Hand-over after today's visit to a brand that sells small model helicopters and their spares online.

They need a micro digital servo with its horn fitted. Three of them move each helicopter's swashplate, each through a pushrod that snaps onto a ball. They want 100,000 a year. Many are posted singly in a bag to pilots who fit them at home, so a tug on the lead mustn't kill one. Most returns follow a tip-over that strips the gears; that has to get better.

What they ask for:
- 4.3 g class: at most 4.6 g with horn and plug, without the wires.
- At 4.8 V: 0.06 N m stalled, drawing no more than 2 W, and 600°/s unloaded.
- 0.2 kg held at the ball throughout a flight, within 2° of the command.
- At least 11 mm of pushrod travel for pulses from 1.0 to 2.0 ms.

What it must fit:
- The pushrod's socket takes a 2 mm ball.
- The frame has an opening of 20.3 × 8.7 mm, with two 1.7 mm tapping screws 23.5 mm apart. There is 18 mm of room behind the mounting face and 16 mm in front, ball included.
- The flight controller has a PicoBlade 53047-0310 header (three-way, 1.25 mm pitch, supply in the middle), 200 mm away along the wiring.

They fly in dry weather, but the helicopters are stored anywhere from heated rooms to damp sheds, and the servo must run smoothly after either.

The maker is a shop for small mechanisms. Its gear hobs start at module 0.3, and it can't grind a bore under 3 mm.

**Design reasoning**

**Arm length and gear ratio**

The pushrod settles the arm. With 45° each way, 11 mm of travel needs a radius of 11 / (2 sin 45°) = 7.8 mm. I want the lasting load to take no more than a third of the stall torque, 0.02 N m, and 0.2 kg then allows at most 10 mm. With 30° each way the arm would have to be 11 mm, which is too long. I take 9 mm and ±45°, which gives 12.7 mm of travel.

The opening allows a case 8.5 wide. Less two 0.7 walls and the mould's draft, that leaves just under 7 mm at the top of the motor's room. A 7 mm motor doesn't go in, so I buy a 6 × 10 coreless one: 12 ohm, 26,000 rpm free, 0.65 mN m stalled. At 90% for each of five meshes, 0.06 N m needs a ratio of at least 60 / (0.65 × 0.59) = 156. A speed of 600°/s allows at most 26,000 × 6 / 600 = 260. I settle on 208.

That gives 0.65 × 208 × 0.59 = 80 N mm at stall, a third above the rating. Whatever the motor can push, the parts will feel, so I load them with 80 N mm, or 8.9 N at the ball with the arm square to the rod. At 45° the rod's force is 1.4 times that, which the parts below have room for.

**Five stages above an upright motor**

Laid along the case, the motor would need a right-angle stage. Standing up at the far end from the output, it drives plain spur gears on top of a deck. The stages are 11:31, 12:42, 14:42, 16:40 and 11:31. Set out in a line they would span 19.8 mm, the whole case. The last three have the same centre distance of 4.2 mm, so the train can climb back and forth between one pin and the output's own axis. Motor and output then stand 11.4 mm apart.

Hobbed teeth are out: at module 0.3 the output wheel would be 9.7 mm across, wider than the case. I use module 0.15, and 0.2 for the last mesh. There the tooth force is 80 / 3.1 = 26 N on a face of 1.3, so the root sees about 26 / (1.3 × 0.2 × 0.3) = 330 MPa. Acetal gives way at about a fifth of that. The four compound gears and the output gear are therefore metal injection moulded in 42CrMo4 and hardened. The compound gears' bores are cored, then broached while soft, since we can't grind them. The motor's pinion sees under 1 N, and is parted off from drawn brass pinion wire.

The first wheel has only 31 teeth because it turns between the two case screws. It is 4.8 mm across and clears each by 0.23; a 42-tooth wheel would run into them.

Compound gears 1, 2 and 4 run on two bought 0.8 mm hardened pins, held in the deck and in the top shell. Gear 3 runs on the output gear's stem.

**Keeping the output upright**

The ball pushes 5.7 mm above the middle of the tower's bush, and the last mesh pushes 2.6 mm below it. With the arm square to the rod, they tilt the shaft with up to 8.9 × 5.7 + 27.5 × 2.6 = 122 N mm. A bush in the tower alone, 1.45 long, would have to take that over its own length. So the output gear has a stem that goes down through gear 3 into a bought oil-filled bush in the deck, 7.4 mm lower, which carries 16 N. The stem's shoulder stands on that bush's flange and takes pushes on the horn. A collar under the tower's bush takes the pull when a link is unsnapped.

Feedback comes from a potentiometer on the output's tail. A sensor on the motor would leave the play of five meshes outside the loop. The potentiometer's hollow shaft is pressed onto a flat on the tail, and the bushes carry the load.

A lug on the output gear meets ribs in the tower at ±90°. At stall that is 80 / 2.6 = 31 N on 1.15 × 0.9 mm, or 30 MPa of pressure, which nylon bears. The bending at the ribs' roots is still to be worked out. The control program stays short of the stops.

**Three shells, and a lead that stays in**

With two shells, the deck would close off either the gears or the motor. With three, the middle one carries the deck, gears go on from above, and motor and potentiometer from below. All three are moulded in PA6 with 0.7 walls. Nylon swells in damp air and fine teeth don't forgive that, so the middle and top mouldings are conditioned to 50% humidity first. Then one jig for each sizes all its axle seats together. Close lips keep the two sets in line.

The control board lies flat at the bottom: a small controller and a four-transistor bridge. After 1 s of stall the program cuts the motor to 0.5 W. The three 0.75 wires of the lead pass over a ridge that leaves 0.5 under the board, so a tug is taken there before it reaches the solder.

The horn is moulded acetal on a 20-tooth spline, held by an M1.6 screw. The ball stud is headed in stainless steel and screwed into the arm, with a brass nut under it.

Assembly runs in this order:
1. Deck bush and pins go into the middle shell; the motor, with its pinion on, is glued in from below.
2. Gears 1 to 4 are greased and stacked, the output gear goes in through gear 3, and the top shell closes over them.
3. The case is turned over and the potentiometer glued in.
4. The lead's bare ends go in through the bottom shell's slot, from outside. The board goes on its pegs and is soldered.
5. The bottom shell slides down the lead, and two 18 mm screws clamp all three shells.
6. Horn and plug come last.

A pilot can change the horn. Motor and potentiometer are glued, so a worn servo is replaced whole.

**Against the brief**

- Mass, 4.6 g: missed. My estimate is 5.05 g, still to be weighed. Steel gears and three shells are what I paid for strength and assembly. Lighter gears or thinner walls would give away strength that a tip-over calls for, so the brand must answer before release: will 5.05 g do, which puts 3 × 0.45 = 1.35 g more on each helicopter?
- 0.06 N m: met by calculation, 0.08, but only for the first second of a stall. Then the program cuts the drive to save the motor.
- 600°/s: to be tested. Without friction it is 26,000 / 208 × 6 = 750°/s, which leaves a fifth of the motor's torque for friction.
- 2 W at stall: not shown. With the motor at its nominal 12 ohm it is 4.8² / 12 = 1.92 W, and about 0.03 W for the board, but a motor under 11.7 ohm goes over. Its supplier must guarantee that minimum, or the control program must limit the drive. A reversal at full speed briefly draws more, as the motor's own voltage then adds to the supply's.
- 0.2 kg held: met for torque. It takes 18 N mm with the arm square to the rod, its worst place. At 20 N mm the motor draws a quarter of its stall current and heats by 0.1² × 12 = 0.12 W.
- Within 2°: to be tested. I estimate 1.4°. The gears' free play is about 1.8° at the horn; the loop corrects it under a steady load, but a reversing load will feel it.
- Travel, 11 mm: 12.7, once the control program is set to turn pulses of 1.0 to 2.0 ms into ±45°.
- Ball, opening and screws: met. The ball is 2 mm; the case is 20 × 8.5, and the ears have 2 mm holes 23.5 apart.
- Room: met, 15.5 behind the mounting face and 13.9 in front.
- Plug and wiring: met, with the matching plug on about 240 mm of lead.
- 100,000 a year: not shown. Shells, horn and gears are moulded for it, but the assembly time needs working out.
- Tug on the lead: to be tested.
- Tip-over: to be tested. The teeth are steel, but there is no clutch, so they take the whole blow. Its torque at the horn must be measured first; if it exceeds what the teeth bear, the output needs a clutch.
- Smooth after dry or damp storage: to be tested. I estimate that a mesh can open by 0.06, which brings its contact ratio down to about 1.07, and below 1 if every limit met at once. The first lot's bores and seats need gauging, and closer limits if meshes do open that far.

The stud can't hang on the arm alone, which gives it 1.15 mm of thread in acetal. That strips at roughly π × 1.2 × 1.15 × ½ × 35 MPa = 76 N. The rod's side force pries with 8.9 × 1.2 / 0.8 = 13 N, but a pilot levering a tight link off could pull much harder. A stud half torn out that way can let go in flight, and the helicopter is then out of control. So an M1.2 nut under the arm takes the pull, kept there by a drop of threadlocker. The stud then holds until its own core yields, at roughly 0.73 mm² × 205 MPa = 150 N. The arm gives way long before that: 4.6 wide and 1.5 thick at the hub, it yields under a straight pull of about 65 × 4.6 × 1.5² / 6 / 6.5 = 17 N. The pull that frees a tight link must be measured before release, and the arm made thicker if it comes near that.

design.py (build123d, millimetres) builds the pieces and their assembly, and ends with product, the parts list, where each made piece names the folder of its shop programs. Its other words: bodies: what moves as one, the first standing still; joins: how the copies of a body hold; joints: a tree, each at 0 in the pose drawn; stops: copies that meet at the end of a range; couples: gears, screws, belts and cables; cables: drawn only; order: each copy with the way it comes from, and how far; show: about six seconds of the product at work; stands: false if it is held, hung or bolted down; mounted: what a wall, door or bench holds; part_of: the larger machine; yearly: how many are made in a year; spec: the ratings, loads, sizes and flows of such a product; drives: what moves each axis; tools: tool points with their payload; tolerances: datums, sizes and fits that matter, by piece. Part 1 of 2:

FILE: design.py
"""Digital metal-gear micro servo of the 4.3 g class, with ball-stud horn and three-wire lead."""
from math import acos, atan, cos, hypot, pi, radians, sin, tan

from build123d import *


# Case: x runs from the lead end. It is widest at the lower seam.
CASE_L, CASE_W, CASE_R = 20, 8.5, 0.8
LOW_SEAM, TOP_SEAM, SHOULDER = 6.7, 15.5, 20
DRAFT, CUP_DRAFT = 0.5, 1
EDGE_R, BASE_R, END_CHAMFER, BLEND_R, SEAM_BREAK = 0.2, 0.3, 0.6, 0.25, 0.1
TOWER_D, TOWER_TOP, BOSS_W, BOSS_END = 8.2, 23.3, 4.5, 11.2
PANEL_W, PANEL_END, PANEL_H, PANEL_RIM, PANEL_SINK = 7.4, 18.3, 0.4, 0.4, 0.2
EAR_SPAN, EAR_T, EAR_R, EAR_EDGE_R = 26.6, 1, 2, 0.15
EAR_HOLE_D, EAR_PITCH = 2, 23.5  # for the airframe's 1.7 tapping screws
SLOT_W, SLOT_SILL, SLOT_TOP = 2.4, 0.35, 1.2  # the lead's way out
SLOT_L, RAMP_L = 1.2, 0.8
GRIP_X, GRIP_L, GRIP_W, GRIP_GAP = 2.9, 0.6, 3.2, 0.5  # the ridge that pinches the lead against the board
WALL, RIB, INNER_R = 0.7, 0.6, 0.4
LEAD_IN, FINE_LEAD_IN, EDGE_BREAK = 0.3, 0.2, 0.1  # the fine one where a thrust face or a thin wall leaves no more
DECK_UNDER, DECK_PADS, CEILING, TOWER_CEILING = 14.7, 13.7, 19.4, 22
LIP_H, LIP_GAP, LIP_PLAY = 0.8, 3.4, 0.01  # a push fit, which keeps the cover's seats over the deck's
END_RIB_W, END_RIB_REACH, SIDE_RIB_W, SIDE_RIB_REACH, SIDE_RIB_PITCH = 0.9, 1.6, 0.8, 1.2, 14.6  # reaches count from the outside
POST_X, POST_W, POST_REACH, PEG_Y, PEG_D, PEG_L, PEG_HOLE = 8.45, 1.1, 2.3, 2.5, 0.75, 0.9, 0.8  # the board's posts and pegs
SHELL_PLAY = 0.05  # a side, round the ribs that locate the bottom shell
CORED_UNDER = 0.2  # the seats are cored this much small
SEAT_BAND, SEAT_ZONE = (-0.01, 0.01), 0.04  # the size of the pins' seats, and the zone round each seat's axis

# Gear train, as (module, teeth, profile shift): 208 to 1 in five stages
# The shop's hobs are too coarse, so the gears are moulded from steel powder and the motor's pinion is drawn
PRESSURE_ANGLE, BACKLASH, SHIFT = 20, 0.01, 0.4
MOTOR_PINION, WHEEL_1 = (0.15, 11, SHIFT), (0.15, 31, -SHIFT)
PINION_1, WHEEL_2 = (0.15, 12, SHIFT), (0.15, 42, -SHIFT)
PINION_2, WHEEL_3 = (0.15, 14, SHIFT), (0.15, 42, -SHIFT)
PINION_3, WHEEL_4 = (0.15, 16, SHIFT), (0.15, 40, -SHIFT)
PINION_4, OUTPUT_WHEEL = (0.2, 11, SHIFT), (0.2, 31, -SHIFT)
WHEEL_T, WHEEL_4_T, OUTPUT_WHEEL_T, GEAR_4_L, THRUST_H = 0.6, 0.9, 1.3, 2.6, 0.1
FIRST_LEVEL, LEVEL_STEP, END_PLAY, TIP_ROOM = 15.6, 0.9, 0.1, 0.15
RUN_PLAY, BORE_BAND = 0.015, (0, 0.025)  # on the diameter, between broached bores and axles ground to -0.004
WEB_T, WEB_HUB_D, WEB_RIM_D = 0.6, 2.6, 4.4  # the two thick wheels are hollowed from below
MOTOR_PINION_L, MOTOR_PINION_Z, KNURL_D = 1.2, 15.2, 0.81
PIN_D, PIN_FOOT, LONG_PIN_L, SHORT_PIN_L, PIN_BOSS_D = 0.8, 14.4, 8, 5, 2  # the pins are a push fit in their seats
GEAR_BORE, GEAR_3_BORE = PIN_D + RUN_PLAY, 1.5
DRILL_POINT = 118


def centres(pinion, wheel):
    return pinion[0] * (pinion[1] + wheel[1]) / 2


def tip_d(gear):
    module, teeth, shift = gear
    return module * (teeth + 2 + 2 * shift)


def root_d(gear):
    return tip_d(gear) - 4.5 * gear[0]


def ratio(pinion, wheel):
    return wheel[1] / pinion[1]


OUTPUT_X = 4.6
PIN_A_X = OUTPUT_X + centres(PINION_4, OUTPUT_WHEEL)
PIN_B_X = PIN_A_X + centres(PINION_1, WHEEL_2)
MOTOR_X = PIN_B_X + centres(MOTOR_PINION, WHEEL_1)
LEVELS = [FIRST_LEVEL + k * LEVEL_STEP for k in range(4)]  # undersides of gears 1 to 4
OUTPUT_Z = LEVELS[3] + LEVEL_STEP + WHEEL_4_T - WHEEL_T
GEAR_L = 2 * LEVEL_STEP - END_PLAY
GEAR_3_L = OUTPUT_Z - LEVELS[2] - END_PLAY
LOWER_SEATS = [(PIN_A_X, LEVELS[1]), (PIN_B_X, LEVELS[0])]  # x and mouth of each pin's seat in the deck
UPPER_SEATS = [(PIN_A_X, LEVELS[3] + GEAR_4_L + END_PLAY, PIN_FOOT + LONG_PIN_L),
               (PIN_B_X, LEVELS[0] + GEAR_L + 2 * END_PLAY, PIN_FOOT + SHORT_PIN_L)]  # x, mouth and end in the top shell

# Output gear: it runs in two bushes, one in the tower and one in the deck, and its stem's shoulder stands on the lower
BUSH_FLANGE_D, BUSH_PROUD = 5.2, 0.15
BUSH_D, BUSH_BORE, BUSH_FLANGE_T, BUSH_PRESS = 4, 3, 0.4, 0.1  # the press is over the crests of a knurl
DECK_BUSH_D, DECK_BUSH_BORE, DECK_BUSH_L, DECK_BUSH_TOP, DECK_BUSH_PRESS = 2.5, 1, 2, 16.3, 0.02
DECK_FLANGE_D, REST_D, REST_BORE = 3.2, 4.6, 3.4  # the rest is the open ring that gear 3 lies on
JOURNAL_D, COLLAR_D = 2.98, 3.8
STEM_D, TAIL_D = GEAR_3_BORE - RUN_PLAY, DECK_BUSH_BORE - RUN_PLAY
TAIL_END, FLAT_L, FLAT_X = 11.6, 2.4, 0.25  # the flat turns the potentiometer
SPLINE_D, SPLINE_ROOT_D, SPLINE_TEETH, SPLINE_L = 2.9, 2.55, 20, 2
STOP_ANGLE, STOP_T, LUG_W, LUG_H, LUG_R = 90, 1, 1.2, 1.1, 3.2
TAP_DRILL, TAP_DEPTH, TAP_HOLE_DEPTH = 1.25, 3.1, 4

# Horn, its screw and the stud for a 2 mm ball link
HORN_Z, HORN_H, HUB_D, HORN_EDGE_R, HORN_ANGLE = 23.6, 3.6, 5, 0.25, -3
ARM_L, ARM_T, ARM_TIP_W, ARM_TIP_R, STUD_RADIUS = 10.7, 1.5, 3.2, 1.2, 9
COUNTERBORE_D, HORN_HEAD_D = 2.6, 2.4
COUNTERBORE_H, HORN_SCREW_HOLE = 0.8, 1.7
HORN_SCREW_D, HORN_SCREW_L, HORN_SCREW_PITCH, HORN_HEAD_H = 1.6, 3, 0.35, 0.55
BALL_D, BALL_H, NECK_D = 2, 1.2, 1.6
STUD_THREAD, STUD_PITCH, STUD_L, STUD_CHAMFER = 1.2, 0.25, 2.7, 0.2
STUD_SHANK_L = 0.35  # plain under the neck, in a counterbore of the arm
STUD_NUT_W, STUD_NUT_H = 3, 1  # under the arm, where it takes the pull on the ball

# Case screws
SCREW_X, SCREW_Y, RECESS_W, RECESS_H, SCREW_HEAD_D, SCREW_HEAD_H = 12.9, 3.15, 2.3, 0.7, 1.7, 0.6
SCREW_D, SCREW_L, SCREW_PITCH, SCREW_HOLE, SCREW_PILOT = 1, 18, 0.32, 1.1, 0.85
SCREW_TUBE_D, SCREW_BOSS_D = 2.3, 2.5
SCREW_PLACES = [(SCREW_X, -SCREW_Y), (SCREW_X, SCREW_Y)]

# Motor, potentiometer and board
SUPPLY_VOLTS, MOTOR_OHMS, STALL_NM = 4.8, 12, 0.06
MOTOR_D, MOTOR_L, MOTOR_SHAFT_D, MOTOR_SHAFT_L = 6, 10, 0.8, 2.7
MOTOR_NOSE_D, MOTOR_NOSE_H, MOTOR_HOLE, MOTOR_SEAT_L, GLUE_PLAY = 2.39, 0.8, 2.4, 3, 0.1
CUP_D, CUP_BORE, CUP_L, CUP_Z, CUP_HUB, AIR_GAP = 5.1, 4.5, 7.6, -8.4, 0.6, 0.1
POT_D, POT_H, POT_TAIL, POT_TAIL_W, POT_SEAT_L = 6, 2.4, 3.5, 4, 2.6
POT_SHAFT_D, POT_PLAY, POT_GRIP = 2.4, 0.05, 0.02  # its hollow plastic shaft is this much tight on the output gear's tail
POT_LUG_L, POT_LUG_W, POT_LUG_T = 1.2, 0.6, 0.2
POT_LUGS = [(RIB - POT_TAIL, y) for y in (1.4, 0, -1.4)]
BOARD_L, BOARD_W, BOARD_T, BOARD_Z, BOARD_R, BOARD_NOTCH, PAD_HOLE = 18.2, 6.7, 0.6, 1.6, 0.5, 2.6, 0.5
PEG_PLACES = [(POST_X, y) for y in (PEG_Y, -PEG_Y)]
LEAD_PADS = [(5, y) for y in (1.2, 0, -1.2)]  # on the underside: ground, supply, signal
POT_PADS = [(3.2, 2.2), (2, 2.1), (6.3, 1.85)]  # plated holes: supply, wiper, ground
MOTOR_PADS = [(15.2, y) for y in (2.35, -2.35)]  # plated holes, straight under the motor's wires
HOOKUP_D = 0.35

# Lead, and its plug
WIRE_D = 0.75
PLUG_PITCH, PLUG_L, PLUG_W, PLUG_T = 1.25, 4, 4.2, 2.3
PLUG_FLANGE_L, PLUG_FLANGE_W, PLUG_FLANGE_T, PLUG_KEY, PLUG_PIN_HOLE, PLUG_PIN_Y = 0.6, 5.5, 3.2, 0.4, 0.45, 0.4
LATCH_WINDOW_L, LATCH_SLIT_L, LATCH_SLIT_W = 0.6, 1.5, 0.2
CONTACT_L, CONTACT_W, CONTACT_H, CONTACT_T, PLUG_NOSE = 2.4, 0.8, 1.5, 0.1, 0.4
PLUG_AT, PLUG_DIP, PLUG_HEADING = (-26.4, 14.7, 2.07), 11, 29
COIL_AT, COIL_TURN = (-9.9, 13), -25
COIL_IN = [13.6, 9.7, 12.6, 10, 7.6, 7.6, 8, 7.8]  # the coil's reach at each quarter turn, from the case to the fold
COIL_OUT = [8.9, 11.5, 8.7, 11.4, 11.1, 14.7]  # and from the fold toward the plug
COIL_FOLD = [(6.7, -3.3), (6.6, -4.3), (7.6, -3.9)]

UP = (Align.CENTER, Align.CENTER, Align.MIN)
PLUMB = (0, 0, -1)
TOP_INSET = (TOP_SEAM - LOW_SEAM) * tan(radians(DRAFT))


def level(z):
    return Plane.XY.offset(z)


def drafted(outline, start, end, angle=DRAFT):
    """A level sketch, raised or sunk from one height to another, and narrowing on the way."""
    way, neutral = Vector(0, 0, end - start), Plane((0, 0, start), z_dir=(0, 0, end - start))
    prisms = [Solid.extrude(face.translate((0, 0, start)), way) for face in outline.faces()]
    return [prism.draft([f for f in prism.faces() if abs(f.normal_at().Z) < 0.5], neutral, angle) for prism in prisms]


def lead_in(d, way=1, size=LEAD_IN):
    """The cone that chamfers the mouth of a hole; way is 1 where the hole runs up from its mouth, -1 where down."""
    return Solid.make_cone(d / 2 + size, d / 2 - size, 2 * size, Plane((0, 0, 0), z_dir=(0, 0, way)))


def drilled(d, depth, way):
    """A blind hole that ends in the drill's point; way as for lead_in."""
    with BuildPart() as hole:
        with BuildSketch(Plane.XZ):
            Polygon((0, 0), (d / 2, 0), (d / 2, way * depth), (0, way * (depth + drill_point(d))), align=None)
        revolve(axis=Axis.Z)
    return hole.part


def drill_point(d):
    return d / 2 / tan(radians(DRILL_POINT / 2))


def root_blend(wall, z, within):
    """The hollow fillet round the foot of a wall, as far as the flat that it stands on reaches."""
    with BuildPart() as surround:
        with BuildSketch(level(z)):
            Rectangle(4 * CASE_L, 2 * CASE_L)
            add(wall, mode=Mode.SUBTRACT)
        extrude(amount=2 * BLEND_R)
        fillet(surround.faces().sort_by(Axis.Z)[0].inner_wires()[0].edges(), BLEND_R)
    with BuildPart() as blend:
        with BuildSketch(level(z)):
            add(within)
        extrude(amount=BLEND_R)
        add(surround.part, mode=Mode.SUBTRACT)
    return blend.part


def case_outline(inset=0.0):
    """The case seen from above, drawn in on all sides from its size at the lower seam."""
    with BuildSketch() as outline:
        with Locations((CASE_L / 2, 0)):
            RectangleRounded(CASE_L - 2 * inset, CASE_W - 2 * inset, max(CASE_R - inset, INNER_R))
    return outline.sketch


def case_room(inset, start, end, angle=DRAFT):
    """A shell's inside, rounded where the walls meet the floor."""
    with BuildPart() as room:
        add(drafted(case_outline(inset), start, end, angle))
        fillet(room.edges().group_by(Axis.Z)[-1 if end > start else 0], EDGE_R)
    return room.part


def end_ribs():
    """Two ribs on each end wall; at the lead end they key the potentiometer's tail."""
    with BuildSketch() as ribs:
        with Locations((CASE_L / 2, 0)):
            with GridLocations(CASE_L - END_RIB_REACH - WALL / 2, POT_TAIL_W + GLUE_PLAY + END_RIB_W, 2, 2):
                RectangleRounded(END_RIB_REACH - WALL / 2, END_RIB_W, EDGE_R)
    return ribs.sketch


def side_ribs():
    """Those at the far end stand clear of the motor's seat."""
    with BuildSketch() as ribs:
        with Locations((CASE_L / 2, 0)):
            with GridLocations(SIDE_RIB_PITCH, CASE_W - SIDE_RIB_REACH - WALL / 2, 2, 2):
                RectangleRounded(SIDE_RIB_W, SIDE_RIB_REACH - WALL / 2, EDGE_R)
    return ribs.sketch


def board_posts():
    with BuildSketch() as posts:
        with Locations((POST_X, 0)):
            with GridLocations(0, CASE_W - POST_REACH - WALL / 2, 1, 2):
                RectangleRounded(POST_W, POST_REACH - WALL / 2, EDGE_R)
    return posts.sketch


def screw_bays(across):
    """A round-ended bay at each case screw, running out through the long side."""
    with BuildSketch() as bays:
        with Locations(*[(x, y * CASE_W / 2 / SCREW_Y) for x, y in SCREW_PLACES]):
            SlotCenterToCenter(CASE_W - 2 * SCREW_Y, across, rotation=90)
    return bays.sketch


def screw_tubes(across):
    """The same, ending inside the side wall."""
    with BuildSketch() as tubes:
        add(screw_bays(across))
        add(case_outline(WALL / 2), mode=Mode.INTERSECT)
    return tubes.sketch


def polar(radius, angle):
    return radius * cos(angle), radius * sin(angle)


def gear_outline(gear):
    """Involute teeth with round roots; the first tooth points along x."""
    module, teeth, shift = gear
    alpha = radians(PRESSURE_ANGLE)
    pitch_r, tip_r = module * teeth / 2, tip_d(gear) / 2
    base_r, root_r = pitch_r * cos(alpha), root_d(gear) / 2
    foot_r = max(base_r, root_r + 0.25 * module)
    thickness = module * (pi / 2 + 2 * shift * tan(alpha)) - BACKLASH

    def half_angle(r):
        roll = acos(base_r / r)
        return thickness / (2 * pitch_r) + tan(alpha) - alpha - tan(roll) + roll

    radii, step = (foot_r, (foot_r + tip_r) / 2, tip_r), 2 * pi / teeth
    rising = [polar(r, -half_angle(r)) for r in radii]
    falling = [polar(r, half_angle(r)) for r in reversed(radii)]
    with BuildLine() as tooth:
        ThreePointArc(*rising)
        ThreePointArc(rising[-1], (tip_r, 0), falling[0])
        ThreePointArc(*falling)
        ThreePointArc(falling[-1], polar(root_r, step / 2), polar(foot_r, step - half_angle(foot_r)))
    with BuildSketch() as outline:
        make_face([place * edge for place in PolarLocations(0, teeth).local_locations for edge in tooth.edges()])
    return outline.sketch


def spline_outline():
    step = 2 * pi / SPLINE_TEETH
    tooth = ((SPLINE_ROOT_D, -0.38), (SPLINE_D, -0.12), (SPLINE_D, 0.12), (SPLINE_ROOT_D, 0.38))
    with BuildSketch() as outline:
        Polygon(*[polar(d / 2, (k + share) * step) for k in range(SPLINE_TEETH) for d, share in tooth], align=None)
    return outline.sketch


def pot_outline(play=0.0):
    with BuildSketch() as outline:
        Circle((POT_D + play) / 2)
        Rectangle(POT_TAIL + play / 2, POT_TAIL_W + play, align=(Align.MAX, Align.CENTER))
    return outline.sketch


def make_bottom_shell():
    with BuildPart() as shell:
        add(drafted(case_outline(), LOW_SEAM, 0, CUP_DRAFT))
        fillet(shell.edges().group_by(Axis.Z)[0], BASE_R)
        add(case_room(WALL, LOW_SEAM, WALL, CUP_DRAFT), mode=Mode.SUBTRACT)
        # Lead-in for the board and the middle shell's ribs
        chamfer(shell.faces().sort_by(Axis.Z)[-1].inner_wires()[0].edges(), LEAD_IN)
        # Screw tubes, on pads that roof the recesses and carry the board
        add(drafted(screw_tubes(SCREW_TUBE_D + TOP_INSET), BASE_R, LOW_SEAM))
        add(drafted(screw_tubes(RECESS_W + 2 * RIB), BASE_R, BOARD_Z))
        # Ledges under the board's corners
        add(drafted(end_ribs(), BASE_R, BOARD_Z))
        # Recesses for the screws' heads, open to the long sides; the heads bear on flat roofs, and the screws' points lead them in
        add(drafted(screw_bays(RECESS_W), 0, RECESS_H, CUP_DRAFT), mode=Mode.SUBTRACT)
        with Locations(*SCREW_PLACES):
            Cylinder(SCREW_HOLE / 2, LOW_SEAM, align=UP, mode=Mode.SUBTRACT)
        # Lead slot, and the ramp behind it that lifts the wires to the board
        with BuildSketch(Plane.XZ):
            Polygon((0, 0), (SLOT_L, 0), (SLOT_L, SLOT_SILL), (SLOT_L + RAMP_L, WALL), (SLOT_L + RAMP_L, SLOT_TOP), (0, SLOT_TOP), align=None)
        extrude(amount=SLOT_W / 2, both=True, mode=Mode.SUBTRACT)
        # Strain relief
        with BuildSketch(Plane.XZ):
            crest = BOARD_Z - GRIP_GAP
            Polygon((SLOT_L + RAMP_L, WALL), (GRIP_X + 2 * GRIP_L, WALL), (GRIP_X + GRIP_L, crest), (GRIP_X, crest), align=None)
        extrude(amount=GRIP_W / 2, both=True)
    return shell.part


def rib_ends():
    """The ribs run on into the bottom shell and locate it; those of the end walls and the two posts bear on the board."""
    board_top = BOARD_Z + BOARD_T
    with BuildPart() as ends:
        add(drafted(end_ribs() + board_posts(), DECK_UNDER, board_top))
        add(drafted(side_ribs(), DECK_UNDER, LOW_SEAM - LIP_H))
        add(drafted(case_outline(WALL + SHELL_PLAY), LOW_SEAM, 0, CUP_DRAFT), mode=Mode.INTERSECT)
        with Locations(*[(x, y, board_top - PEG_L) for x, y in PEG_PLACES]):
            Cylinder(PEG_D / 2, PEG_L, align=UP)
        chamfer(ends.edges().group_by(Axis.Z)[0], FINE_LEAD_IN)
    return ends.part


def motor_cradle():
    """An arc between the screw tubes, and three ribs."""
    with BuildPart() as cradle:
        with BuildSketch(level(DECK_UNDER)):
            with Locations((MOTOR_X, 0)):
                Circle(MOTOR_D / 2 + RIB)
                with Locations((-MOTOR_D / 3, 0)):
                    Rectangle(MOTOR_D, CASE_W, align=(Align.MIN, Align.CENTER), mode=Mode.SUBTRACT)
                Rectangle(2 * RIB, CASE_W)
                Rectangle(MOTOR_D, 2 * RIB, align=(Align.MIN, Align.CENTER))
                Circle((MOTOR_D + GLUE_PLAY) / 2, mode=Mode.SUBTRACT)
            add(case_outline(WALL / 2), mode=Mode.INTERSECT)
        extrude(amount=-MOTOR_SEAT_L)
        with Locations((MOTOR_X, 0, DECK_UNDER - MOTOR_SEAT_L)):
            add(lead_in(MOTOR_D + GLUE_PLAY), mode=Mode.SUBTRACT)
    return cradle.part


def deck_lips():
    """One at each end, for the top shell."""
    inset = TOP_INSET + WALL + LIP_PLAY
    with BuildPart() as lips:
        add(drafted(case_outline(inset), TOP_SEAM, TOP_SEAM + LIP_H))
        chamfer(lips.edges().group_by(Axis.Z)[-1], LEAD_IN)
        with BuildSketch(level(TOP_SEAM)):
            add(case_outline(inset + RIB))
            with Locations((SCREW_X, 0)):
                Rectangle(LIP_GAP, CASE_W)
        extrude(amount=LIP_H, mode=Mode.SUBTRACT)
    return lips.part


def make_middle_shell(stock=0.0):
    """With stock, it is the moulding, whose four seats are that much small."""
    flange_seat = DECK_BUSH_TOP - BUSH_FLANGE_T
    with BuildPart() as shell:
        add(drafted(case_outline(), LOW_SEAM, TOP_SEAM))
        chamfer(shell.edges().group_by(Axis.Z)[-1], SEAM_BREAK)
        # All that follows lies inside the case
        add(case_room(WALL, LOW_SEAM, DECK_UNDER), mode=Mode.SUBTRACT)
        add(drafted(screw_tubes(SCREW_TUBE_D + TOP_INSET), DECK_UNDER, LOW_SEAM))
        add(drafted(end_ribs() + side_ribs() + board_posts(), DECK_UNDER, LOW_SEAM))
        add(rib_ends())
        add(motor_cradle())
        # Pads under the deck: the stops of motor and potentiometer, and the floors of both pin seats
        with BuildSketch(level(DECK_UNDER)):
            with Locations((MOTOR_X, 0)):
                Circle(MOTOR_HOLE / 2 + WALL)
            with Locations(((PIN_B_X + MOTOR_X) / 2, 0)):
                SlotCenterToCenter(MOTOR_X - PIN_B_X, PIN_BOSS_D)
            with Locations((PIN_A_X, 0)):
                Circle(PIN_BOSS_D / 2)
            with Locations((OUTPUT_X, 0)):
                Circle(DECK_BUSH_D / 2 + WALL)
                Rectangle(2 * RIB, CASE_W - WALL)
        extrude(amount=DECK_PADS - DECK_UNDER)
        # Two ribs that the potentiometer is glued between
        with BuildSketch(level(DECK_UNDER)):
            with Locations((OUTPUT_X, 0)):
                Rectangle(2 * RIB, CASE_W - WALL)
                add(pot_outline(GLUE_PLAY), mode=Mode.SUBTRACT)
        extrude(amount=-POT_SEAT_L)
        with Locations((OUTPUT_X, 0, DECK_UNDER - POT_SEAT_L)):
            add(lead_in(POT_D + GLUE_PLAY, size=FINE_LEAD_IN), mode=Mode.SUBTRACT)
        # On the deck: the lips, the boss of the deck bush, and the rest of gear 3, which is open toward gear 2
        add(deck_lips())
        with Locations((OUTPUT_X, 0, TOP_SEAM)):
            Cylinder(REST_D / 2, flange_seat - TOP_SEAM, align=UP)
        with BuildSketch(level(flange_seat)):
            with Locations((OUTPUT_X, 0)):
                Circle(REST_D / 2)
                Circle(REST_BORE / 2, mode=Mode.SUBTRACT)
            with Locations((PIN_A_X, 0)):
                Rectangle(tip_d(WHEEL_2), CASE_W, mode=Mode.SUBTRACT)
        extrude(amount=LEVELS[2] - flange_seat)
        # Seats of the pins, the deck bush and the motor's nose
        for x, mouth in LOWER_SEATS:
            with Locations((x, 0, TOP_SEAM)):
                Cylinder(PIN_BOSS_D / 2, mouth - TOP_SEAM, align=UP)
            with Locations((x, 0, mouth)):
                add(drilled(PIN_D - stock, mouth - PIN_FOOT - EDGE_BREAK, -1), mode=Mode.SUBTRACT)
                add(lead_in(PIN_D, -1), mode=Mode.SUBTRACT)
        with Locations((OUTPUT_X, 0, flange_seat)):
            Hole((DECK_BUSH_D - stock) / 2, flange_seat - DECK_PADS)
            add(lead_in(DECK_BUSH_D, -1, FINE_LEAD_IN), mode=Mode.SUBTRACT)
        with Locations((MOTOR_X, 0, DECK_PADS)):
            Cylinder((MOTOR_HOLE - stock) / 2, TOP_SEAM - DECK_PADS, align=UP, mode=Mode.SUBTRACT)
            add(lead_in(MOTOR_HOLE), mode=Mode.SUBTRACT)
        with Locations(*[(x, y, LOW_SEAM) for x, y in SCREW_PLACES]):
            Cylinder(SCREW_HOLE / 2, TOP_SEAM - LOW_SEAM, align=UP, mode=Mode.SUBTRACT)
            add(lead_in(SCREW_HOLE), mode=Mode.SUBTRACT)
    return shell.part


def ear_outline(inset=0.0):
    with BuildSketch() as outline:
        with Locations((CASE_L / 2, 0)):
            RectangleRounded(EAR_SPAN - 2 * inset, CASE_W - 2 * TOP_INSET - 2 * inset, EAR_R - inset)
    return outline.sketch


def ear_plate():
    with BuildPart() as ears:
        add(drafted(ear_outline(), TOP_SEAM, TOP_SEAM + EAR_T))
        fillet(ears.edges().group_by(Axis.Z)[-1], EAR_EDGE_R)
        add(root_blend(case_outline(2 * TOP_INSET), TOP_SEAM + EAR_T, ear_outline(EDGE_R)))
        with Locations((CASE_L / 2, 0, TOP_SEAM)):
            with GridLocations(EAR_PITCH, 0, 2, 1):
                Cylinder(EAR_HOLE_D / 2, 2 * EAR_T, align=UP, mode=Mode.SUBTRACT)
    return ears.part


def tower_outline(inset=0.0):
    """The output tower, and the boss over the last pinion."""
    with BuildSketch() as outline:
        with Locations((OUTPUT_X, 0)):
            Circle(TOWER_D / 2 - inset)
        with Locations(((OUTPUT_X + BOSS_END) / 2, 0)):
            SlotOverall(BOSS_END - OUTPUT_X - 2 * inset, BOSS_W - 2 * inset)
        fillet(outline.vertices().filter_by_position(Axis.X, OUTPUT_X, OUTPUT_X + TOWER_D / 2), BASE_R)
    return outline.sketch


def tower():
    with BuildPart() as part:
        add(drafted(tower_outline(), CEILING, TOWER_TOP))
        fillet(part.edges().group_by(Axis.Z)[-1], BASE_R)
    return part.part


def panel_outline(inset=0.0):
    with BuildSketch() as outline:
        with Locations(((OUTPUT_X + PANEL_END) / 2, 0)):
            Rectangle(PANEL_END - OUTPUT_X - 2 * inset, PANEL_W - 2 * inset)
    return outline.sketch


def make_top_shell(stock=0.0):
    """With stock, it is the moulding, whose three seats are that much small."""
    gear_4_roof, gear_1_roof = (mouth for _, mouth, _ in UPPER_SEATS)
    flange_seat = TOWER_TOP + BUSH_PROUD - BUSH_FLANGE_T
    with BuildPart() as shell:
        add(drafted(case_outline(TOP_INSET), TOP_SEAM, SHOULDER))
        fillet(shell.edges().group_by(Axis.Z)[-1], EDGE_R)
        with BuildSketch(Plane.XZ):
            Polygon((CASE_L - END_CHAMFER, SHOULDER), (CASE_L, SHOULDER - END_CHAMFER), (CASE_L, SHOULDER), align=None)
        extrude(amount=CASE_W, both=True, mode=Mode.SUBTRACT)
        # Raised panel with a rim
        add(drafted(panel_outline(), SHOULDER, SHOULDER + PANEL_H, CUP_DRAFT))
        add(drafted(panel_outline(PANEL_RIM), SHOULDER + PANEL_H, SHOULDER + PANEL_H - PANEL_SINK, CUP_DRAFT), mode=Mode.SUBTRACT)
        add(ear_plate())
        add(tower())
        add(root_blend(tower_outline(SHELL_PLAY), SHOULDER, case_outline(2 * TOP_INSET + EDGE_R)))
        # Gear room, and the hollow of tower and boss
        add(case_room(TOP_INSET + WALL, TOP_SEAM, CEILING), mode=Mode.SUBTRACT)
        add(drafted(tower_outline(WALL), LEVELS[3], TOWER_CEILING), mode=Mode.SUBTRACT)
        # Under the tower's roof: the two stops of the output gear's lug, and the boss of pin A on a cross rib
        with BuildSketch(level(TOWER_CEILING)):
            with Locations((OUTPUT_X + (LUG_W + STOP_T) / 2, 0)):
                Rectangle(STOP_T, TOWER_D)
            with Locations((OUTPUT_X, 0)):
                Circle(COLLAR_D / 2 + TIP_ROOM, mode=Mode.SUBTRACT)
            with Locations((PIN_A_X, 0)):
                Circle(PIN_BOSS_D / 2)
                Rectangle(WALL, BOSS_W)
            add(tower_outline(WALL / 2), mode=Mode.INTERSECT)
        extrude(amount=gear_4_roof - TOWER_CEILING)
        # Screw bosses, which stand on the deck astride their screws and clear the first wheel
        add(drafted(screw_tubes(SCREW_BOSS_D), CEILING, TOP_SEAM))
        with BuildSketch(level(TOP_SEAM)):
            with Locations((PIN_B_X, 0)):
                Circle(tip_d(WHEEL_1) / 2 + TIP_ROOM)
            with Locations((SCREW_X, 0)):
                SlotCenterToCenter(2 * SCREW_Y, SCREW_HOLE, rotation=90)
        extrude(amount=LEVELS[1] - TOP_SEAM, mode=Mode.SUBTRACT)
        # Boss of pin B, tied to them by a rib
        with BuildSketch(level(CEILING)):
            with Locations((PIN_B_X, 0)):
                Circle(PIN_BOSS_D / 2)
                Rectangle(WALL, 2 * SCREW_Y)
            with Locations((PIN_A_X, 0)):
                Circle(tip_d(WHEEL_4) / 2 + TIP_ROOM, mode=Mode.SUBTRACT)
        extrude(amount=gear_1_roof - CEILING)
        with Locations(*[(x, y, LEVELS[1]) for x, y in SCREW_PLACES]):
            Cylinder(SCREW_PILOT / 2, CEILING - LEVELS[1], align=UP, mode=Mode.SUBTRACT)
            add(lead_in(SCREW_PILOT, size=EDGE_BREAK), mode=Mode.SUBTRACT)
        # Upper seats of the gear pins, and the seat of the output bush
        for x, mouth, end in UPPER_SEATS:
            with Locations((x, 0, mouth)):
                add(drilled(PIN_D - stock, end - mouth, 1), mode=Mode.SUBTRACT)
                add(lead_in(PIN_D, size=FINE_LEAD_IN), mode=Mode.SUBTRACT)
        with Locations((OUTPUT_X, 0, TOWER_TOP)):
            CounterBoreHole((BUSH_D - stock) / 2, BUSH_FLANGE_D / 2 + SHELL_PLAY, TOWER_TOP - flange_seat, TOWER_TOP - TOWER_CEILING)
        with Locations((OUTPUT_X, 0, flange_seat)):
            add(lead_in(BUSH_D, -1, FINE_LEAD_IN), mode=Mode.SUBTRACT)
    return shell.part


def make_output_bush():
    length = TOWER_TOP + BUSH_PROUD - TOWER_CEILING
    with BuildPart() as bush:
        Cylinder((BUSH_D + BUSH_PRESS) / 2, length, align=UP)
        chamfer(bush.edges().sort_by(Axis.Z)[0], EDGE_BREAK)
        with Locations((0, 0, length - BUSH_FLANGE_T)):
            Cylinder(BUSH_FLANGE_D / 2, BUSH_FLANGE_T, align=UP)
        Cylinder(BUSH_BORE / 2, length, align=UP, mode=Mode.SUBTRACT)
        add(lead_in(BUSH_BORE, size=FINE_LEAD_IN), mode=Mode.SUBTRACT)
    return bush.part


def make_deck_bush():
    """Its origin lies on the flange's face, which takes the output's thrust."""
    with BuildPart() as bush:
        with Locations((0, 0, -DECK_BUSH_L)):
            Cylinder((DECK_BUSH_D + DECK_BUSH_PRESS) / 2, DECK_BUSH_L, align=UP)
        chamfer(bush.edges().sort_by(Axis.Z)[0], FINE_LEAD_IN)
        with Locations((0, 0, -BUSH_FLANGE_T)):
            Cylinder(DECK_FLANGE_D / 2, BUSH_FLANGE_T, align=UP)
        Hole(DECK_BUSH_BORE / 2)
        add(lead_in(DECK_BUSH_BORE, -1, EDGE_BREAK / 2), mode=Mode.SUBTRACT)
    return bush.part


def compound_gear(wheel, thickness, pinion, length, bore, stock, axle_way=1):
    """Wheel and pinion in one, with a thrust hub on top. A gap of the pinion faces the next wheel. With stock, the bore is as moulded."""
    with BuildPart() as gear:
        with BuildSketch():
            add(gear_outline(wheel))
        extrude(amount=thickness)
        with BuildSketch(level(thickness)):
            add(gear_outline(pinion), rotation=0 if pinion[1] % 2 else 180 / pinion[1])
        extrude(amount=length - thickness - THRUST_H)
        Cylinder((root_d(pinion) - RUN_PLAY) / 2, length, align=UP)
        Hole((bore - stock) / 2)
        with Locations((0, 0, 0 if axle_way > 0 else length)):
            add(lead_in(bore, axle_way, FINE_LEAD_IN), mode=Mode.SUBTRACT)
    return gear.part


def wheel_recess(thickness):
    """The ring between hub and rim, which leaves a web of even thickness."""
    with BuildPart() as recess:
        with BuildSketch():
            Circle(WEB_RIM_D / 2)
            Circle(WEB_HUB_D / 2, mode=Mode.SUBTRACT)
        extrude(amount=thickness - WEB_T)
        fillet(recess.edges().group_by(Axis.Z)[-1], EDGE_R)
    return recess.part


def make_gear_1(stock=0.0):
    return compound_gear(WHEEL_1, WHEEL_T, PINION_1, GEAR_L, GEAR_BORE, stock)


def make_gear_2(stock=0.0):
    return compound_gear(WHEEL_2, WHEEL_T, PINION_2, GEAR_L, GEAR_BORE, stock)


def make_gear_3(stock=0.0):
    return compound_gear(WHEEL_3, WHEEL_T, PINION_3, GEAR_3_L, GEAR_3_BORE, stock, axle_way=-1)


def make_gear_4(stock=0.0):
    with BuildPart() as gear:
        add(compound_gear(WHEEL_4, WHEEL_4_T, PINION_4, GEAR_4_L, GEAR_BORE, stock))
        add(wheel_recess(WHEEL_4_T), mode=Mode.SUBTRACT)
    return gear.part


def make_motor_pinion():
    with BuildPart() as pinion:
        with BuildSketch():
            add(gear_outline(MOTOR_PINION))
        extrude(amount=MOTOR_PINION_L)
        Hole(MOTOR_SHAFT_D / 2)
        add(lead_in(MOTOR_SHAFT_D, size=FINE_LEAD_IN), mode=Mode.SUBTRACT)
    return pinion.part


OUTPUT_L = HORN_Z + SPLINE_L - OUTPUT_Z
STEM_L, STEM_AND_TAIL_L = OUTPUT_Z - DECK_BUSH_TOP, OUTPUT_Z - TAIL_END


def make_output_gear(stock=0.0):
    """With stock, it is the moulded blank: its journals are larger and drafted, and the screw's hole is not yet drilled."""
    taper = 2 * tan(radians(DRAFT)) if stock else 0
    with BuildPart() as gear:
        # Stem, the axle of gear 3, and the tail that runs in the deck bush and ends in the potentiometer
        with BuildSketch(Plane.XZ):
            stem_r, tail_r, shoulder = (STEM_D + stock) / 2, (TAIL_D + stock) / 2, -STEM_L - stock / 2
            Polygon((0, 0), (stem_r + taper * STEM_L / 2, 0), (stem_r, shoulder), (tail_r + taper * (STEM_AND_TAIL_L - STEM_L) / 2, shoulder),
                    (tail_r, LEAD_IN - STEM_AND_TAIL_L), (tail_r - LEAD_IN, -STEM_AND_TAIL_L), (0, -STEM_AND_TAIL_L), align=None)
        revolve(axis=Axis.Z)
        with Locations((FLAT_X + stock / 2, 0, -STEM_AND_TAIL_L)):
            Box(STEM_D, STEM_D, FLAT_L, align=(Align.MIN, Align.CENTER, Align.MIN), mode=Mode.SUBTRACT)
        with BuildSketch():
            add(gear_outline(OUTPUT_WHEEL))
        extrude(amount=OUTPUT_WHEEL_T)
        # Stop lug, opposite the horn, over teeth that never come into mesh
        with BuildSketch():
            Rectangle(LUG_R, LUG_W, align=(Align.MAX, Align.CENTER))
            Circle(LUG_R, mode=Mode.INTERSECT)
        extrude(amount=OUTPUT_WHEEL_T + LUG_H)
        Cylinder(COLLAR_D / 2, TOWER_CEILING - END_PLAY - OUTPUT_Z, align=UP)
        Cylinder((JOURNAL_D + stock) / 2, HORN_Z - OUTPUT_Z, align=UP)
        add(wheel_recess(OUTPUT_WHEEL_T), mode=Mode.SUBTRACT)
        with BuildSketch(level(HORN_Z - OUTPUT_Z)):
            add(spline_outline())
        extrude(amount=SPLINE_L)
        with BuildSketch(Plane.XZ):
            Polygon((SPLINE_D / 2 - FINE_LEAD_IN, OUTPUT_L), (SPLINE_D / 2 + EDGE_BREAK, OUTPUT_L - LEAD_IN), (SPLINE_D / 2 + EDGE_BREAK, OUTPUT_L), align=None)
        revolve(axis=Axis.Z, mode=Mode.SUBTRACT)
        # Thread for the horn screw
        if not stock:
            with Locations((0, 0, OUTPUT_L)):
                add(drilled(TAP_DRILL, TAP_HOLE_DEPTH - drill_point(TAP_DRILL), -1), mode=Mode.SUBTRACT)
                Hole(HORN_SCREW_D / 2, TAP_DEPTH)
    return gear.part


def make_horn(stud_hole=STUD_THREAD):
    flank_x, flank_y = polar(HUB_D / 2, atan(ARM_TIP_W / 2 / ARM_L) + acos(HUB_D / hypot(2 * ARM_L, ARM_TIP_W)))
    with BuildSketch() as arm:
        with BuildLine():
            Polyline((flank_x, -flank_y), (ARM_L, -ARM_TIP_W / 2), (ARM_L, ARM_TIP_W / 2), (flank_x, flank_y))
            ThreePointArc((flank_x, flank_y), (-HUB_D / 2, 0), (flank_x, -flank_y))
        make_face()
        fillet(arm.vertices().group_by(Axis.X)[-1], ARM_TIP_R)
    with BuildSketch() as hub:
        Circle(HUB_D / 2)
    with BuildPart() as horn:
        add(drafted(arm.sketch, HORN_H - ARM_T, HORN_H, CUP_DRAFT))
        fillet(horn.edges().group_by(Axis.Z)[-1], HORN_EDGE_R)
        add(drafted(hub.sketch, HORN_H - ARM_T, 0))
        with BuildSketch():  # a push fit on the output's spline
            add(spline_outline())
        extrude(amount=SPLINE_L, mode=Mode.SUBTRACT)
        add(lead_in(SPLINE_ROOT_D), mode=Mode.SUBTRACT)
        with Locations((0, 0, HORN_H)):
            CounterBoreHole(HORN_SCREW_HOLE / 2, COUNTERBORE_D / 2, COUNTERBORE_H)
        with Locations((STUD_RADIUS, 0, HORN_H)):
            Hole(stud_hole / 2)
            Hole(STUD_THREAD / 2, STUD_SHANK_L)
    return horn.part


def make_ball_stud():
    """Three jaws turn it in by the neck, clear of the ball, until the neck is tight on the arm."""
    with BuildPart() as stud:
        with Locations((0, 0, -STUD_L)):
            Cylinder(STUD_THREAD / 2, STUD_L, align=UP)
        chamfer(stud.edges().sort_by(Axis.Z)[0], STUD_CHAMFER)
        Cylinder(NECK_D / 2, BALL_H, align=UP)
        with Locations((0, 0, BALL_H)):
            Sphere(BALL_D / 2)
    return stud.part


def make_stud_nut():
    """Its origin lies on the face that bears on the arm; two corners point across the arm, where there is room."""
    with BuildPart() as nut:
        with BuildSketch():
            RegularPolygon(STUD_NUT_W / 2 / cos(pi / 6), 6, rotation=30)
            Circle(STUD_THREAD / 2, mode=Mode.SUBTRACT)
        extrude(amount=-STUD_NUT_H)
    return nut.part


def micro_screw(d, length, head_d, head_h):
    """A cross-recessed pan-head screw for precision instruments."""
    with BuildPart() as screw:
        Cylinder(head_d / 2, head_h, align=UP)
        fillet(screw.edges().sort_by(Axis.Z)[-1], head_h / 2)
        with Locations((0, 0, -length)):
            Cylinder(d / 2, length, align=UP)
        chamfer(screw.edges().sort_by(Axis.Z)[0], d / 6)
        for side in (Plane.XZ, Plane.YZ):
            with BuildSketch(side):
                Polygon((-head_d / 3, head_h), (-d / 8, 0), (d / 8, 0), (head_d / 3, head_h), align=None)
            extrude(amount=d / 8, both=True, mode=Mode.SUBTRACT)
    return screw.part


def make_case_screw():
    return micro_screw(SCREW_D, SCREW_L, SCREW_HEAD_D, SCREW_HEAD_H)


def make_horn_screw():
    return micro_screw(HORN_SCREW_D, HORN_SCREW_L, HORN_HEAD_D, HORN_HEAD_H)


def gear_pin(length):
    with BuildPart() as pin:
        Cylinder(PIN_D / 2, length, align=UP)
        chamfer(pin.edges().filter_by(GeomType.CIRCLE), FINE_LEAD_IN)
    return pin.part


def make_long_pin():
    return gear_pin(LONG_PIN_L)


def make_short_pin():
    return gear_pin(SHORT_PIN_L)


def make_motor():
    """The can, with the magnet standing inside the winding."""
    with BuildPart() as can:
        with Locations((0, 0, -MOTOR_L)):
            Cylinder(MOTOR_D / 2, MOTOR_L, align=UP)
        fillet(can.edges().filter_by(GeomType.CIRCLE), EDGE_R)
        Cylinder(MOTOR_NOSE_D / 2, MOTOR_NOSE_H, align=UP)
        with Locations((0, 0, CUP_Z - AIR_GAP)):
            Cylinder(CUP_D / 2 + AIR_GAP, CUP_L + 2 * AIR_GAP, align=UP, mode=Mode.SUBTRACT)
        with Locations((0, 0, CUP_Z + CUP_HUB + AIR_GAP)):
            Cylinder(CUP_BORE / 2 - AIR_GAP, CUP_L, align=UP)
        with Locations((0, 0, MOTOR_NOSE_H)):
            Hole((MOTOR_SHAFT_D + RUN_PLAY) / 2, MOTOR_NOSE_H - CUP_Z + CUP_HUB + AIR_GAP)
    return can.part


def make_motor_rotor():
    """The ironless winding cup on its shaft, whose end is knurled for the pinion."""
    with BuildPart() as rotor:
        with Locations((0, 0, CUP_Z)):
            Cylinder(CUP_D / 2, CUP_L, align=UP)
        with Locations((0, 0, CUP_Z + CUP_HUB)):
            Cylinder(CUP_BORE / 2, CUP_L, align=UP, mode=Mode.SUBTRACT)
        with Locations((0, 0, CUP_Z - CUP_HUB)):
            Cylinder(MOTOR_SHAFT_D / 2, MOTOR_SHAFT_L - CUP_Z + CUP_HUB, align=UP)
        with Locations((0, 0, MOTOR_PINION_Z - DECK_PADS)):
            Cylinder(KNURL_D / 2, MOTOR_PINION_L, align=UP)
        chamfer(rotor.edges().sort_by(Axis.Z)[-1], EDGE_BREAK)
    return rotor.part


def make_potentiometer():
    with BuildPart() as pot:
        with BuildSketch():
            add(pot_outline())
        extrude(amount=-POT_H)
        with BuildSketch(level(-POT_H)):
            with Locations(*POT_LUGS):
                Rectangle(POT_LUG_T, POT_LUG_W)
        extrude(amount=-POT_LUG_L)
        Hole((POT_SHAFT_D + POT_PLAY) / 2)
    return pot.part


def make_potentiometer_shaft():
    """Hollow, with a D-shaped hole."""
    with BuildPart() as shaft:
        with BuildSketch():
            Circle((TAIL_D - POT_GRIP) / 2)
            with Locations((FLAT_X - POT_GRIP / 2, 0)):
                Rectangle(TAIL_D, TAIL_D, align=(Align.MIN, Align.CENTER), mode=Mode.SUBTRACT)
        hole = extrude(amount=-POT_H, mode=Mode.PRIVATE)
        with Locations((0, 0, -POT_H)):
            Cylinder(POT_SHAFT_D / 2, POT_H, align=UP)
        add(hole, mode=Mode.SUBTRACT)
        add(lead_in(TAIL_D, -1), mode=Mode.SUBTRACT)
    return shaft.part


def make_control_board():
    with BuildPart() as board:
        with BuildSketch():
            with Locations((CASE_L / 2, 0)):
                RectangleRounded(BOARD_L, BOARD_W, BOARD_R)
            add(screw_bays(BOARD_NOTCH), mode=Mode.SUBTRACT)
            with Locations(*POT_PADS, *MOTOR_PADS):
                Circle(PAD_HOLE / 2, mode=Mode.SUBTRACT)
            with Locations(*PEG_PLACES):
                Circle(PEG_HOLE / 2, mode=Mode.SUBTRACT)
        extrude(amount=BOARD_T)
    return board.part


PLUG_WAYS = [(0, 0, k * PLUG_PITCH) for k in (1, 0, -1)]


def make_plug_housing():
    """Its mating face is at x = 0, and the three ways lie along z."""
    with BuildPart() as plug:
        with BuildSketch(Plane.YZ):
            RectangleRounded(PLUG_T, PLUG_W, EAR_EDGE_R)
            with Locations((PLUG_T / 2, 0)):
                with GridLocations(0, PLUG_W - PLUG_KEY, 1, 2):
                    Rectangle(2 * PLUG_KEY, PLUG_KEY)
        extrude(amount=PLUG_L)
        with BuildSketch(Plane.YZ.offset(PLUG_L)):
            RectangleRounded(PLUG_FLANGE_T, PLUG_FLANGE_W, EAR_EDGE_R)
        extrude(amount=-PLUG_FLANGE_L)
        with Locations(*PLUG_WAYS):
            with Locations((PLUG_NOSE, 0, 0)):
                Box(PLUG_L, CONTACT_H, CONTACT_W, align=(Align.MIN, Align.CENTER, Align.CENTER), mode=Mode.SUBTRACT)
            with Locations((0, PLUG_PIN_Y, 0)):
                Cylinder(PLUG_PIN_HOLE / 2, PLUG_L, rotation=(0, 90, 0), mode=Mode.SUBTRACT)
            # Latch windows, and the slits that free each latch
            with Locations((0, -PLUG_T / 2, 0)):
                Box(2 * LATCH_WINDOW_L, PLUG_T / 2, PLUG_PIN_HOLE, mode=Mode.SUBTRACT)
        with Locations(*[(LATCH_WINDOW_L / 2, -PLUG_T / 2, k * PLUG_PITCH / 2) for k in (3, 1, -1, -3)]):
            Box(LATCH_SLIT_L, PLUG_KEY, LATCH_SLIT_W, align=(Align.MIN, Align.CENTER, Align.CENTER), mode=Mode.SUBTRACT)
    return plug.part


def make_plug_contact():
    with BuildPart() as contact:
        with BuildSketch(Plane.YZ.offset(PLUG_NOSE)):
            Rectangle(CONTACT_H, CONTACT_W)
            Rectangle(CONTACT_H - 2 * CONTACT_T, CONTACT_W - 2 * CONTACT_T, mode=Mode.SUBTRACT)
        extrude(amount=CONTACT_L)
    return contact.part


# Each gear stands where the horn's angle puts it, with a gap facing its mate's tooth.
STAGES = [ratio(PINION_4, OUTPUT_WHEEL), ratio(PINION_3, WHEEL_4), ratio(PINION_2, WHEEL_3), ratio(PINION_1, WHEEL_2), ratio(MOTOR_PINION, WHEEL_1)]
GEAR_4_ANGLE = -HORN_ANGLE * STAGES[0]
GEAR_3_ANGLE = -GEAR_4_ANGLE * STAGES[1]
GEAR_2_ANGLE = -GEAR_3_ANGLE * STAGES[2]
GEAR_1_ANGLE = -GEAR_2_ANGLE * STAGES[3]
MOTOR_ANGLE = -GEAR_1_ANGLE * STAGES[4]


def on_axis(x, z, angle=0.0):
    return Location((x, 0, z), (0, 0, angle))

HORN_PLACE = on_axis(OUTPUT_X, HORN_Z, HORN_ANGLE)
PLUG_PLACE = Location(PLUG_AT, (0, 0, PLUG_HEADING)) * Location((0, 0, 0), (0, -PLUG_DIP, 0))
BALL_AT = tuple((HORN_PLACE * Location((STUD_RADIUS, 0, HORN_H + BALL_H))).position)

if __name__ == "__main__":
    case_screw, plug_contact = make_case_screw(), make_plug_contact()
    assembly = Compound(children=[
        Location((0, 0, 0)) * make_middle_shell(),  # Middle shell-1
        Location((0, 0, 0)) * make_top_shell(),  # Top shell-1
        Location((0, 0, 0)) * make_bottom_shell(),  # Bottom shell-1
        *[Location((x, y, RECESS_H), (180, 0, 0)) * case_screw for x, y in SCREW_PLACES],  # Case screw
        on_axis(OUTPUT_X, TOWER_CEILING) * make_output_bush(),  # Output bush-1
        on_axis(OUTPUT_X, DECK_BUSH_TOP) * make_deck_bush(),  # Deck bush-1
        on_axis(PIN_A_X, PIN_FOOT) * make_long_pin(),  # Long pin-1
        on_axis(PIN_B_X, PIN_FOOT) * make_short_pin(),  # Short pin-1
        on_axis(MOTOR_X, DECK_PADS) * make_motor(),  # Motor-1
        on_axis(MOTOR_X, DECK_PADS, MOTOR_ANGLE) * make_motor_rotor(),  # Motor rotor-1
        on_axis(MOTOR_X, MOTOR_PINION_Z, MOTOR_ANGLE) * make_motor_pinion(),  # Motor pinion-1
        on_axis(PIN_B_X, LEVELS[0], GEAR_1_ANGLE) * make_gear_1(),  # Gear 1-1
        on_axis(PIN_A_X, LEVELS[1], GEAR_2_ANGLE) * make_gear_2(),  # Gear 2-1
        on_axis(OUTPUT_X, LEVELS[2], GEAR_3_ANGLE) * make_gear_3(),  # Gear 3-1
        on_axis(PIN_A_X, LEVELS[3], GEAR_4_ANGLE) * make_gear_4(),  # Gear 4-1
        on_axis(OUTPUT_X, OUTPUT_Z, HORN_ANGLE) * make_output_gear(),  # Output gear-1
        on_axis(OUTPUT_X, DECK_PADS) * make_potentiometer(),  # Potentiometer-1
        on_axis(OUTPUT_X, DECK_PADS, HORN_ANGLE) * make_potentiometer_shaft(),  # Potentiometer shaft-1
        Location((0, 0, BOARD_Z)) * make_control_board(),  # Control board-1
        HORN_PLACE * make_horn(),  # Horn-1
        HORN_PLACE * Location((0, 0, HORN_H - COUNTERBORE_H)) * make_horn_screw(),  # Horn screw-1
        HORN_PLACE * Location((STUD_RADIUS, 0, HORN_H)) * make_ball_stud(),  # Ball stud-1
        HORN_PLACE * Location((STUD_RADIUS, 0, HORN_H - ARM_T)) * make_stud_nut(),  # Stud nut-1
        PLUG_PLACE * make_plug_housing(),  # Plug housing-1
        *[PLUG_PLACE * Location(way) * plug_contact for way in PLUG_WAYS],  # Plug contact
    ])


def wire(d, colour, points, ends=None):
    """A wire through points on the case; at each it heads from the point before to the point after, at its ends along ends if given."""
    points = [Vector(p) for p in points]
    legs = [(b - a).normalized() for a, b in zip(points, points[1:])]
    ways = [Vector(ends or legs[0]), *[(a + b).normalized() for a, b in zip(legs, legs[1:])], Vector(ends or legs[-1])]
    return {"d": d, "finish": f"{colour} plastic", "through": [["case", tuple(p), tuple(w)] for p, w in zip(points, ways)]}


def quarters(reaches, start, way):
    """Quarter ellipses from each reach to the next, in the coil's own frame; start counts quarter turns from its x axis."""
    points = []
    for k, (first, second) in enumerate(zip(reaches, reaches[1:] + [0])):
        out, on = (Vector(polar(reach, (start + way * (k + j)) * pi / 2)) for j, reach in enumerate((first, second)))
        points += [out * cos(t) + on * sin(t) for t in (0, pi / 6, pi / 3)]
    return points[:-2]


def lead_wire(k, colour):
    """One of the ribbon's three wires. The ribbon leaves flat, turns on edge, and lies folded double and coiled."""
    side, (pad_x, pad_y) = 1 - k, LEAD_PADS[k]
    under_board, in_slot, on_edge = BOARD_Z - WIRE_D / 2, (SLOT_SILL + SLOT_TOP) / 2, (1.55 + side) * WIRE_D
    coil = Location((*COIL_AT, on_edge), (0, 0, COIL_TURN))
    way = PLUG_PLACE * Location(PLUG_WAYS[k])
    return wire(WIRE_D, colour, [
        (pad_x, pad_y, under_board), (GRIP_X + GRIP_L / 2, side * WIRE_D, BOARD_Z - GRIP_GAP / 2), (WALL, side * WIRE_D, in_slot), (-WALL, side * WIRE_D, in_slot),
        (-3, side * 0.55 - 0.8, side * 0.5 + 0.92), (-6.2, side * 0.15 - 0.3, on_edge), (-10.5, -0.1, on_edge),
        *[(coil * Location(p)).position for p in (*quarters(COIL_IN, -1, -1), *COIL_FOLD, *quarters(COIL_OUT, 0, 1))],
        (-9.5, 26.8, on_edge + 0.3), (-15.8, 22.6, on_edge + 1.3),
        *[(way * Location((x, 0, 0))).position for x in (PLUG_L + 1, PLUG_NOSE + CONTACT_L)]])


def pot_wire(k, colour):
    """From its lug down to the top of the board."""
    lug_x, lug_y = POT_LUGS[k]
    return wire(HOOKUP_D, colour, [(OUTPUT_X + lug_x, lug_y, DECK_PADS - POT_H - POT_LUG_L), (*POT_PADS[k], BOARD_Z + BOARD_T)], PLUMB)


def motor_wire(k, colour):
    return wire(HOOKUP_D, colour, [(*MOTOR_PADS[k], DECK_PADS - MOTOR_L), (*MOTOR_PADS[k], BOARD_Z + BOARD_T)], PLUMB)


def made(folder, material, finish, **more):
    return {"folder": folder, "material": material, "finish": finish, **more}


def thread(male, d, pitch, start, end, x=0):
    return [{"male": male, "d": d, "pitch": pitch, "from": [x, 0, start], "to": [x, 0, end]}]


def spindle(name, x, z, **more):
    return {"name": name, "type": "hinge", "on": "case", "moves": name, "at": [x, 0, z], "axis": [0, 0, 1], **more}


def held_seat(x, z, d=PIN_D, size=SEAT_BAND):
    return {"at": [x + d / 2, 0, z], "size": size, "position": SEAT_ZONE}


def held_bore(d):
    return {"features": [{"at": [d / 2, 0, WHEEL_T], "size": BORE_BAND}]}


def put(*copies, way=1, travel=12):
    return {"put": list(copies), "from": [0, 0, way], "travel": travel}


MOTOR = "coreless DC motor 6 x 10 with knurled shaft, 4.8 V, 12 ohm, 26000 rpm, 0.65 mNm stall"
POTENTIOMETER = "servo potentiometer 6 mm, 5 kohm, 210 degrees, with hollow shaft for a 1 mm D"
PLUG = "Molex PicoBlade 51021-0300 crimp plug, 3-way, 1.25 mm pitch, with 50079 contacts"
GEAR_STEEL, CASE_PLASTIC = "alloy steel 42CrMo4", "PA6"
STUD_STEEL = "stainless steel 304"  # headed and rolled, as the lathe cuts no thread so close to a shoulder

product = {
    "name": "Digital metal-gear micro servo with ball-stud horn",
    "yearly": 100000,
    "pieces": {
        "Top shell": made("top_shell", CASE_PLASTIC, "black plastic"),
        "Middle shell": made("middle_shell", CASE_PLASTIC, "black plastic"),
        "Bottom shell": made("bottom_shell", CASE_PLASTIC, "black plastic"),
        "Horn": made("horn", "acetal (POM)", "white plastic", threads=thread(False, STUD_THREAD, STUD_PITCH, HORN_H - STUD_SHANK_L, HORN_H - ARM_T, STUD_RADIUS)),
        "Ball stud": made("ball_stud", STUD_STEEL, "polished stainless steel", threads=thread(True, STUD_THREAD, STUD_PITCH, -STUD_SHANK_L, -STUD_L)),
        "Output bush": made("output_bush", "phosphor bronze", "tin"),
        "Output gear": made("output_gear", GEAR_STEEL, "blackened steel"),
        "Gear 4": made("gear_4", GEAR_STEEL, "blackened steel"),
        "Gear 3": made("gear_3", GEAR_STEEL, "blackened steel"),
        "Gear 2": made("gear_2", GEAR_STEEL, "blackened steel"),
        "Gear 1": made("gear_1", GEAR_STEEL, "blackened steel"),
        "Motor pinion": made("motor_pinion", "brass C360", "brass"),
        "Control board": made("control_board", "FR4", "green"),
        "Motor": {"bought": MOTOR, "finish": "nickel", "material": "steel", "grams": 1},
        "Motor rotor": {"bought": MOTOR, "finish": "copper", "material": "copper", "grams": 0.2},
        "Potentiometer": {"bought": POTENTIOMETER, "finish": "green plastic", "material": "PBT-GF30", "grams": 0.17},
        "Potentiometer shaft": {"bought": POTENTIOMETER, "finish": "white plastic", "material": "PA6", "grams": 0.01},
        "Deck bush": {"bought": "flanged oil-filled sintered bronze bush 1 x 2.5 x 2", "finish": "bronze", "material": "sintered bronze", "grams": 0.06},
        "Long pin": {"bought": "hardened and ground pin 0.8 h5 x 8", "finish": "steel", "material": "bearing steel 100Cr6", "grams": 0.03},
        "Short pin": {"bought": "hardened and ground pin 0.8 h5 x 5", "finish": "steel", "material": "bearing steel 100Cr6", "grams": 0.02},
        "Case screw": {"bought": "micro pan-head tapping screw 1 x 18, cross recess", "finish": "nickel", "material": "steel", "grams": 0.1,
                       "threads": thread(True, SCREW_D, -SCREW_PITCH, 0, -SCREW_L)},
        "Horn screw": {"bought": "micro pan-head screw M1.6 x 3, cross recess, nickel-plated brass, with nylon locking patch", "finish": "nickel", "material": "brass", "grams": 0.06,
                       "threads": thread(True, HORN_SCREW_D, HORN_SCREW_PITCH, 0, -HORN_SCREW_L)},
        "Stud nut": {"bought": "hexagon nut M1.2, 3 mm across flats, 1 mm high, brass", "finish": "brass", "material": "brass", "grams": 0.06,
                     "threads": thread(False, STUD_THREAD, STUD_PITCH, 0, -STUD_NUT_H)},
        "Plug housing": {"bought": PLUG, "finish": "white plastic", "material": "PA6", "grams": 0.03},
        "Plug contact": {"bought": PLUG, "finish": "tin", "material": "phosphor bronze", "grams": 0.01},
    },
    # The fine teeth need their axles held closer than drilling and hardening do by themselves
    "tolerances": {
        "Middle shell": {"features": [*[held_seat(x, (mouth + PIN_FOOT) / 2) for x, mouth in LOWER_SEATS], held_seat(MOTOR_X, DECK_UNDER, MOTOR_HOLE, "H7")]},
        "Top shell": {"features": [held_seat(x, (mouth + end) / 2) for x, mouth, end in UPPER_SEATS]},
        "Gear 1": held_bore(GEAR_BORE), "Gear 2": held_bore(GEAR_BORE), "Gear 3": held_bore(GEAR_3_BORE), "Gear 4": held_bore(GEAR_BORE),
    },
    "bodies": {
        "case": ["Middle shell-1"],
        "output": ["Output gear-1", "Potentiometer shaft-1", "Horn-1", "Horn screw-1", "Ball stud-1", "Stud nut-1"],
        "gear 4": ["Gear 4-1"],
        "gear 3": ["Gear 3-1"],
        "gear 2": ["Gear 2-1"],
        "gear 1": ["Gear 1-1"],
        "rotor": ["Motor rotor-1", "Motor pinion-1"],
    },
    # Output bush and motor shaft are knurled; the knurls are drawn plain, at their crests
    "joins": [
        ["Motor-1", "Middle shell-1", "glue"], ["Potentiometer-1", "Middle shell-1", "glue"],
        ["Output bush-1", "Top shell-1", "press"], ["Deck bush-1", "Middle shell-1", "press"],
        ["Motor pinion-1", "Motor rotor-1", "press"], ["Potentiometer shaft-1", "Output gear-1", "press"],
    ],
    "joints": [
        spindle("output", OUTPUT_X, TOWER_TOP, range=[-STOP_ANGLE - HORN_ANGLE, STOP_ANGLE - HORN_ANGLE]),
        spindle("gear 4", PIN_A_X, LEVELS[3]), spindle("gear 3", OUTPUT_X, LEVELS[2]),
        spindle("gear 2", PIN_A_X, LEVELS[1]), spindle("gear 1", PIN_B_X, LEVELS[0]),
        spindle("rotor", MOTOR_X, DECK_PADS),
    ],
    "stops": [{"joint": "output", "at": side * STOP_ANGLE - HORN_ANGLE, "between": ["Output gear-1", "Top shell-1"]} for side in (-1, 1)],
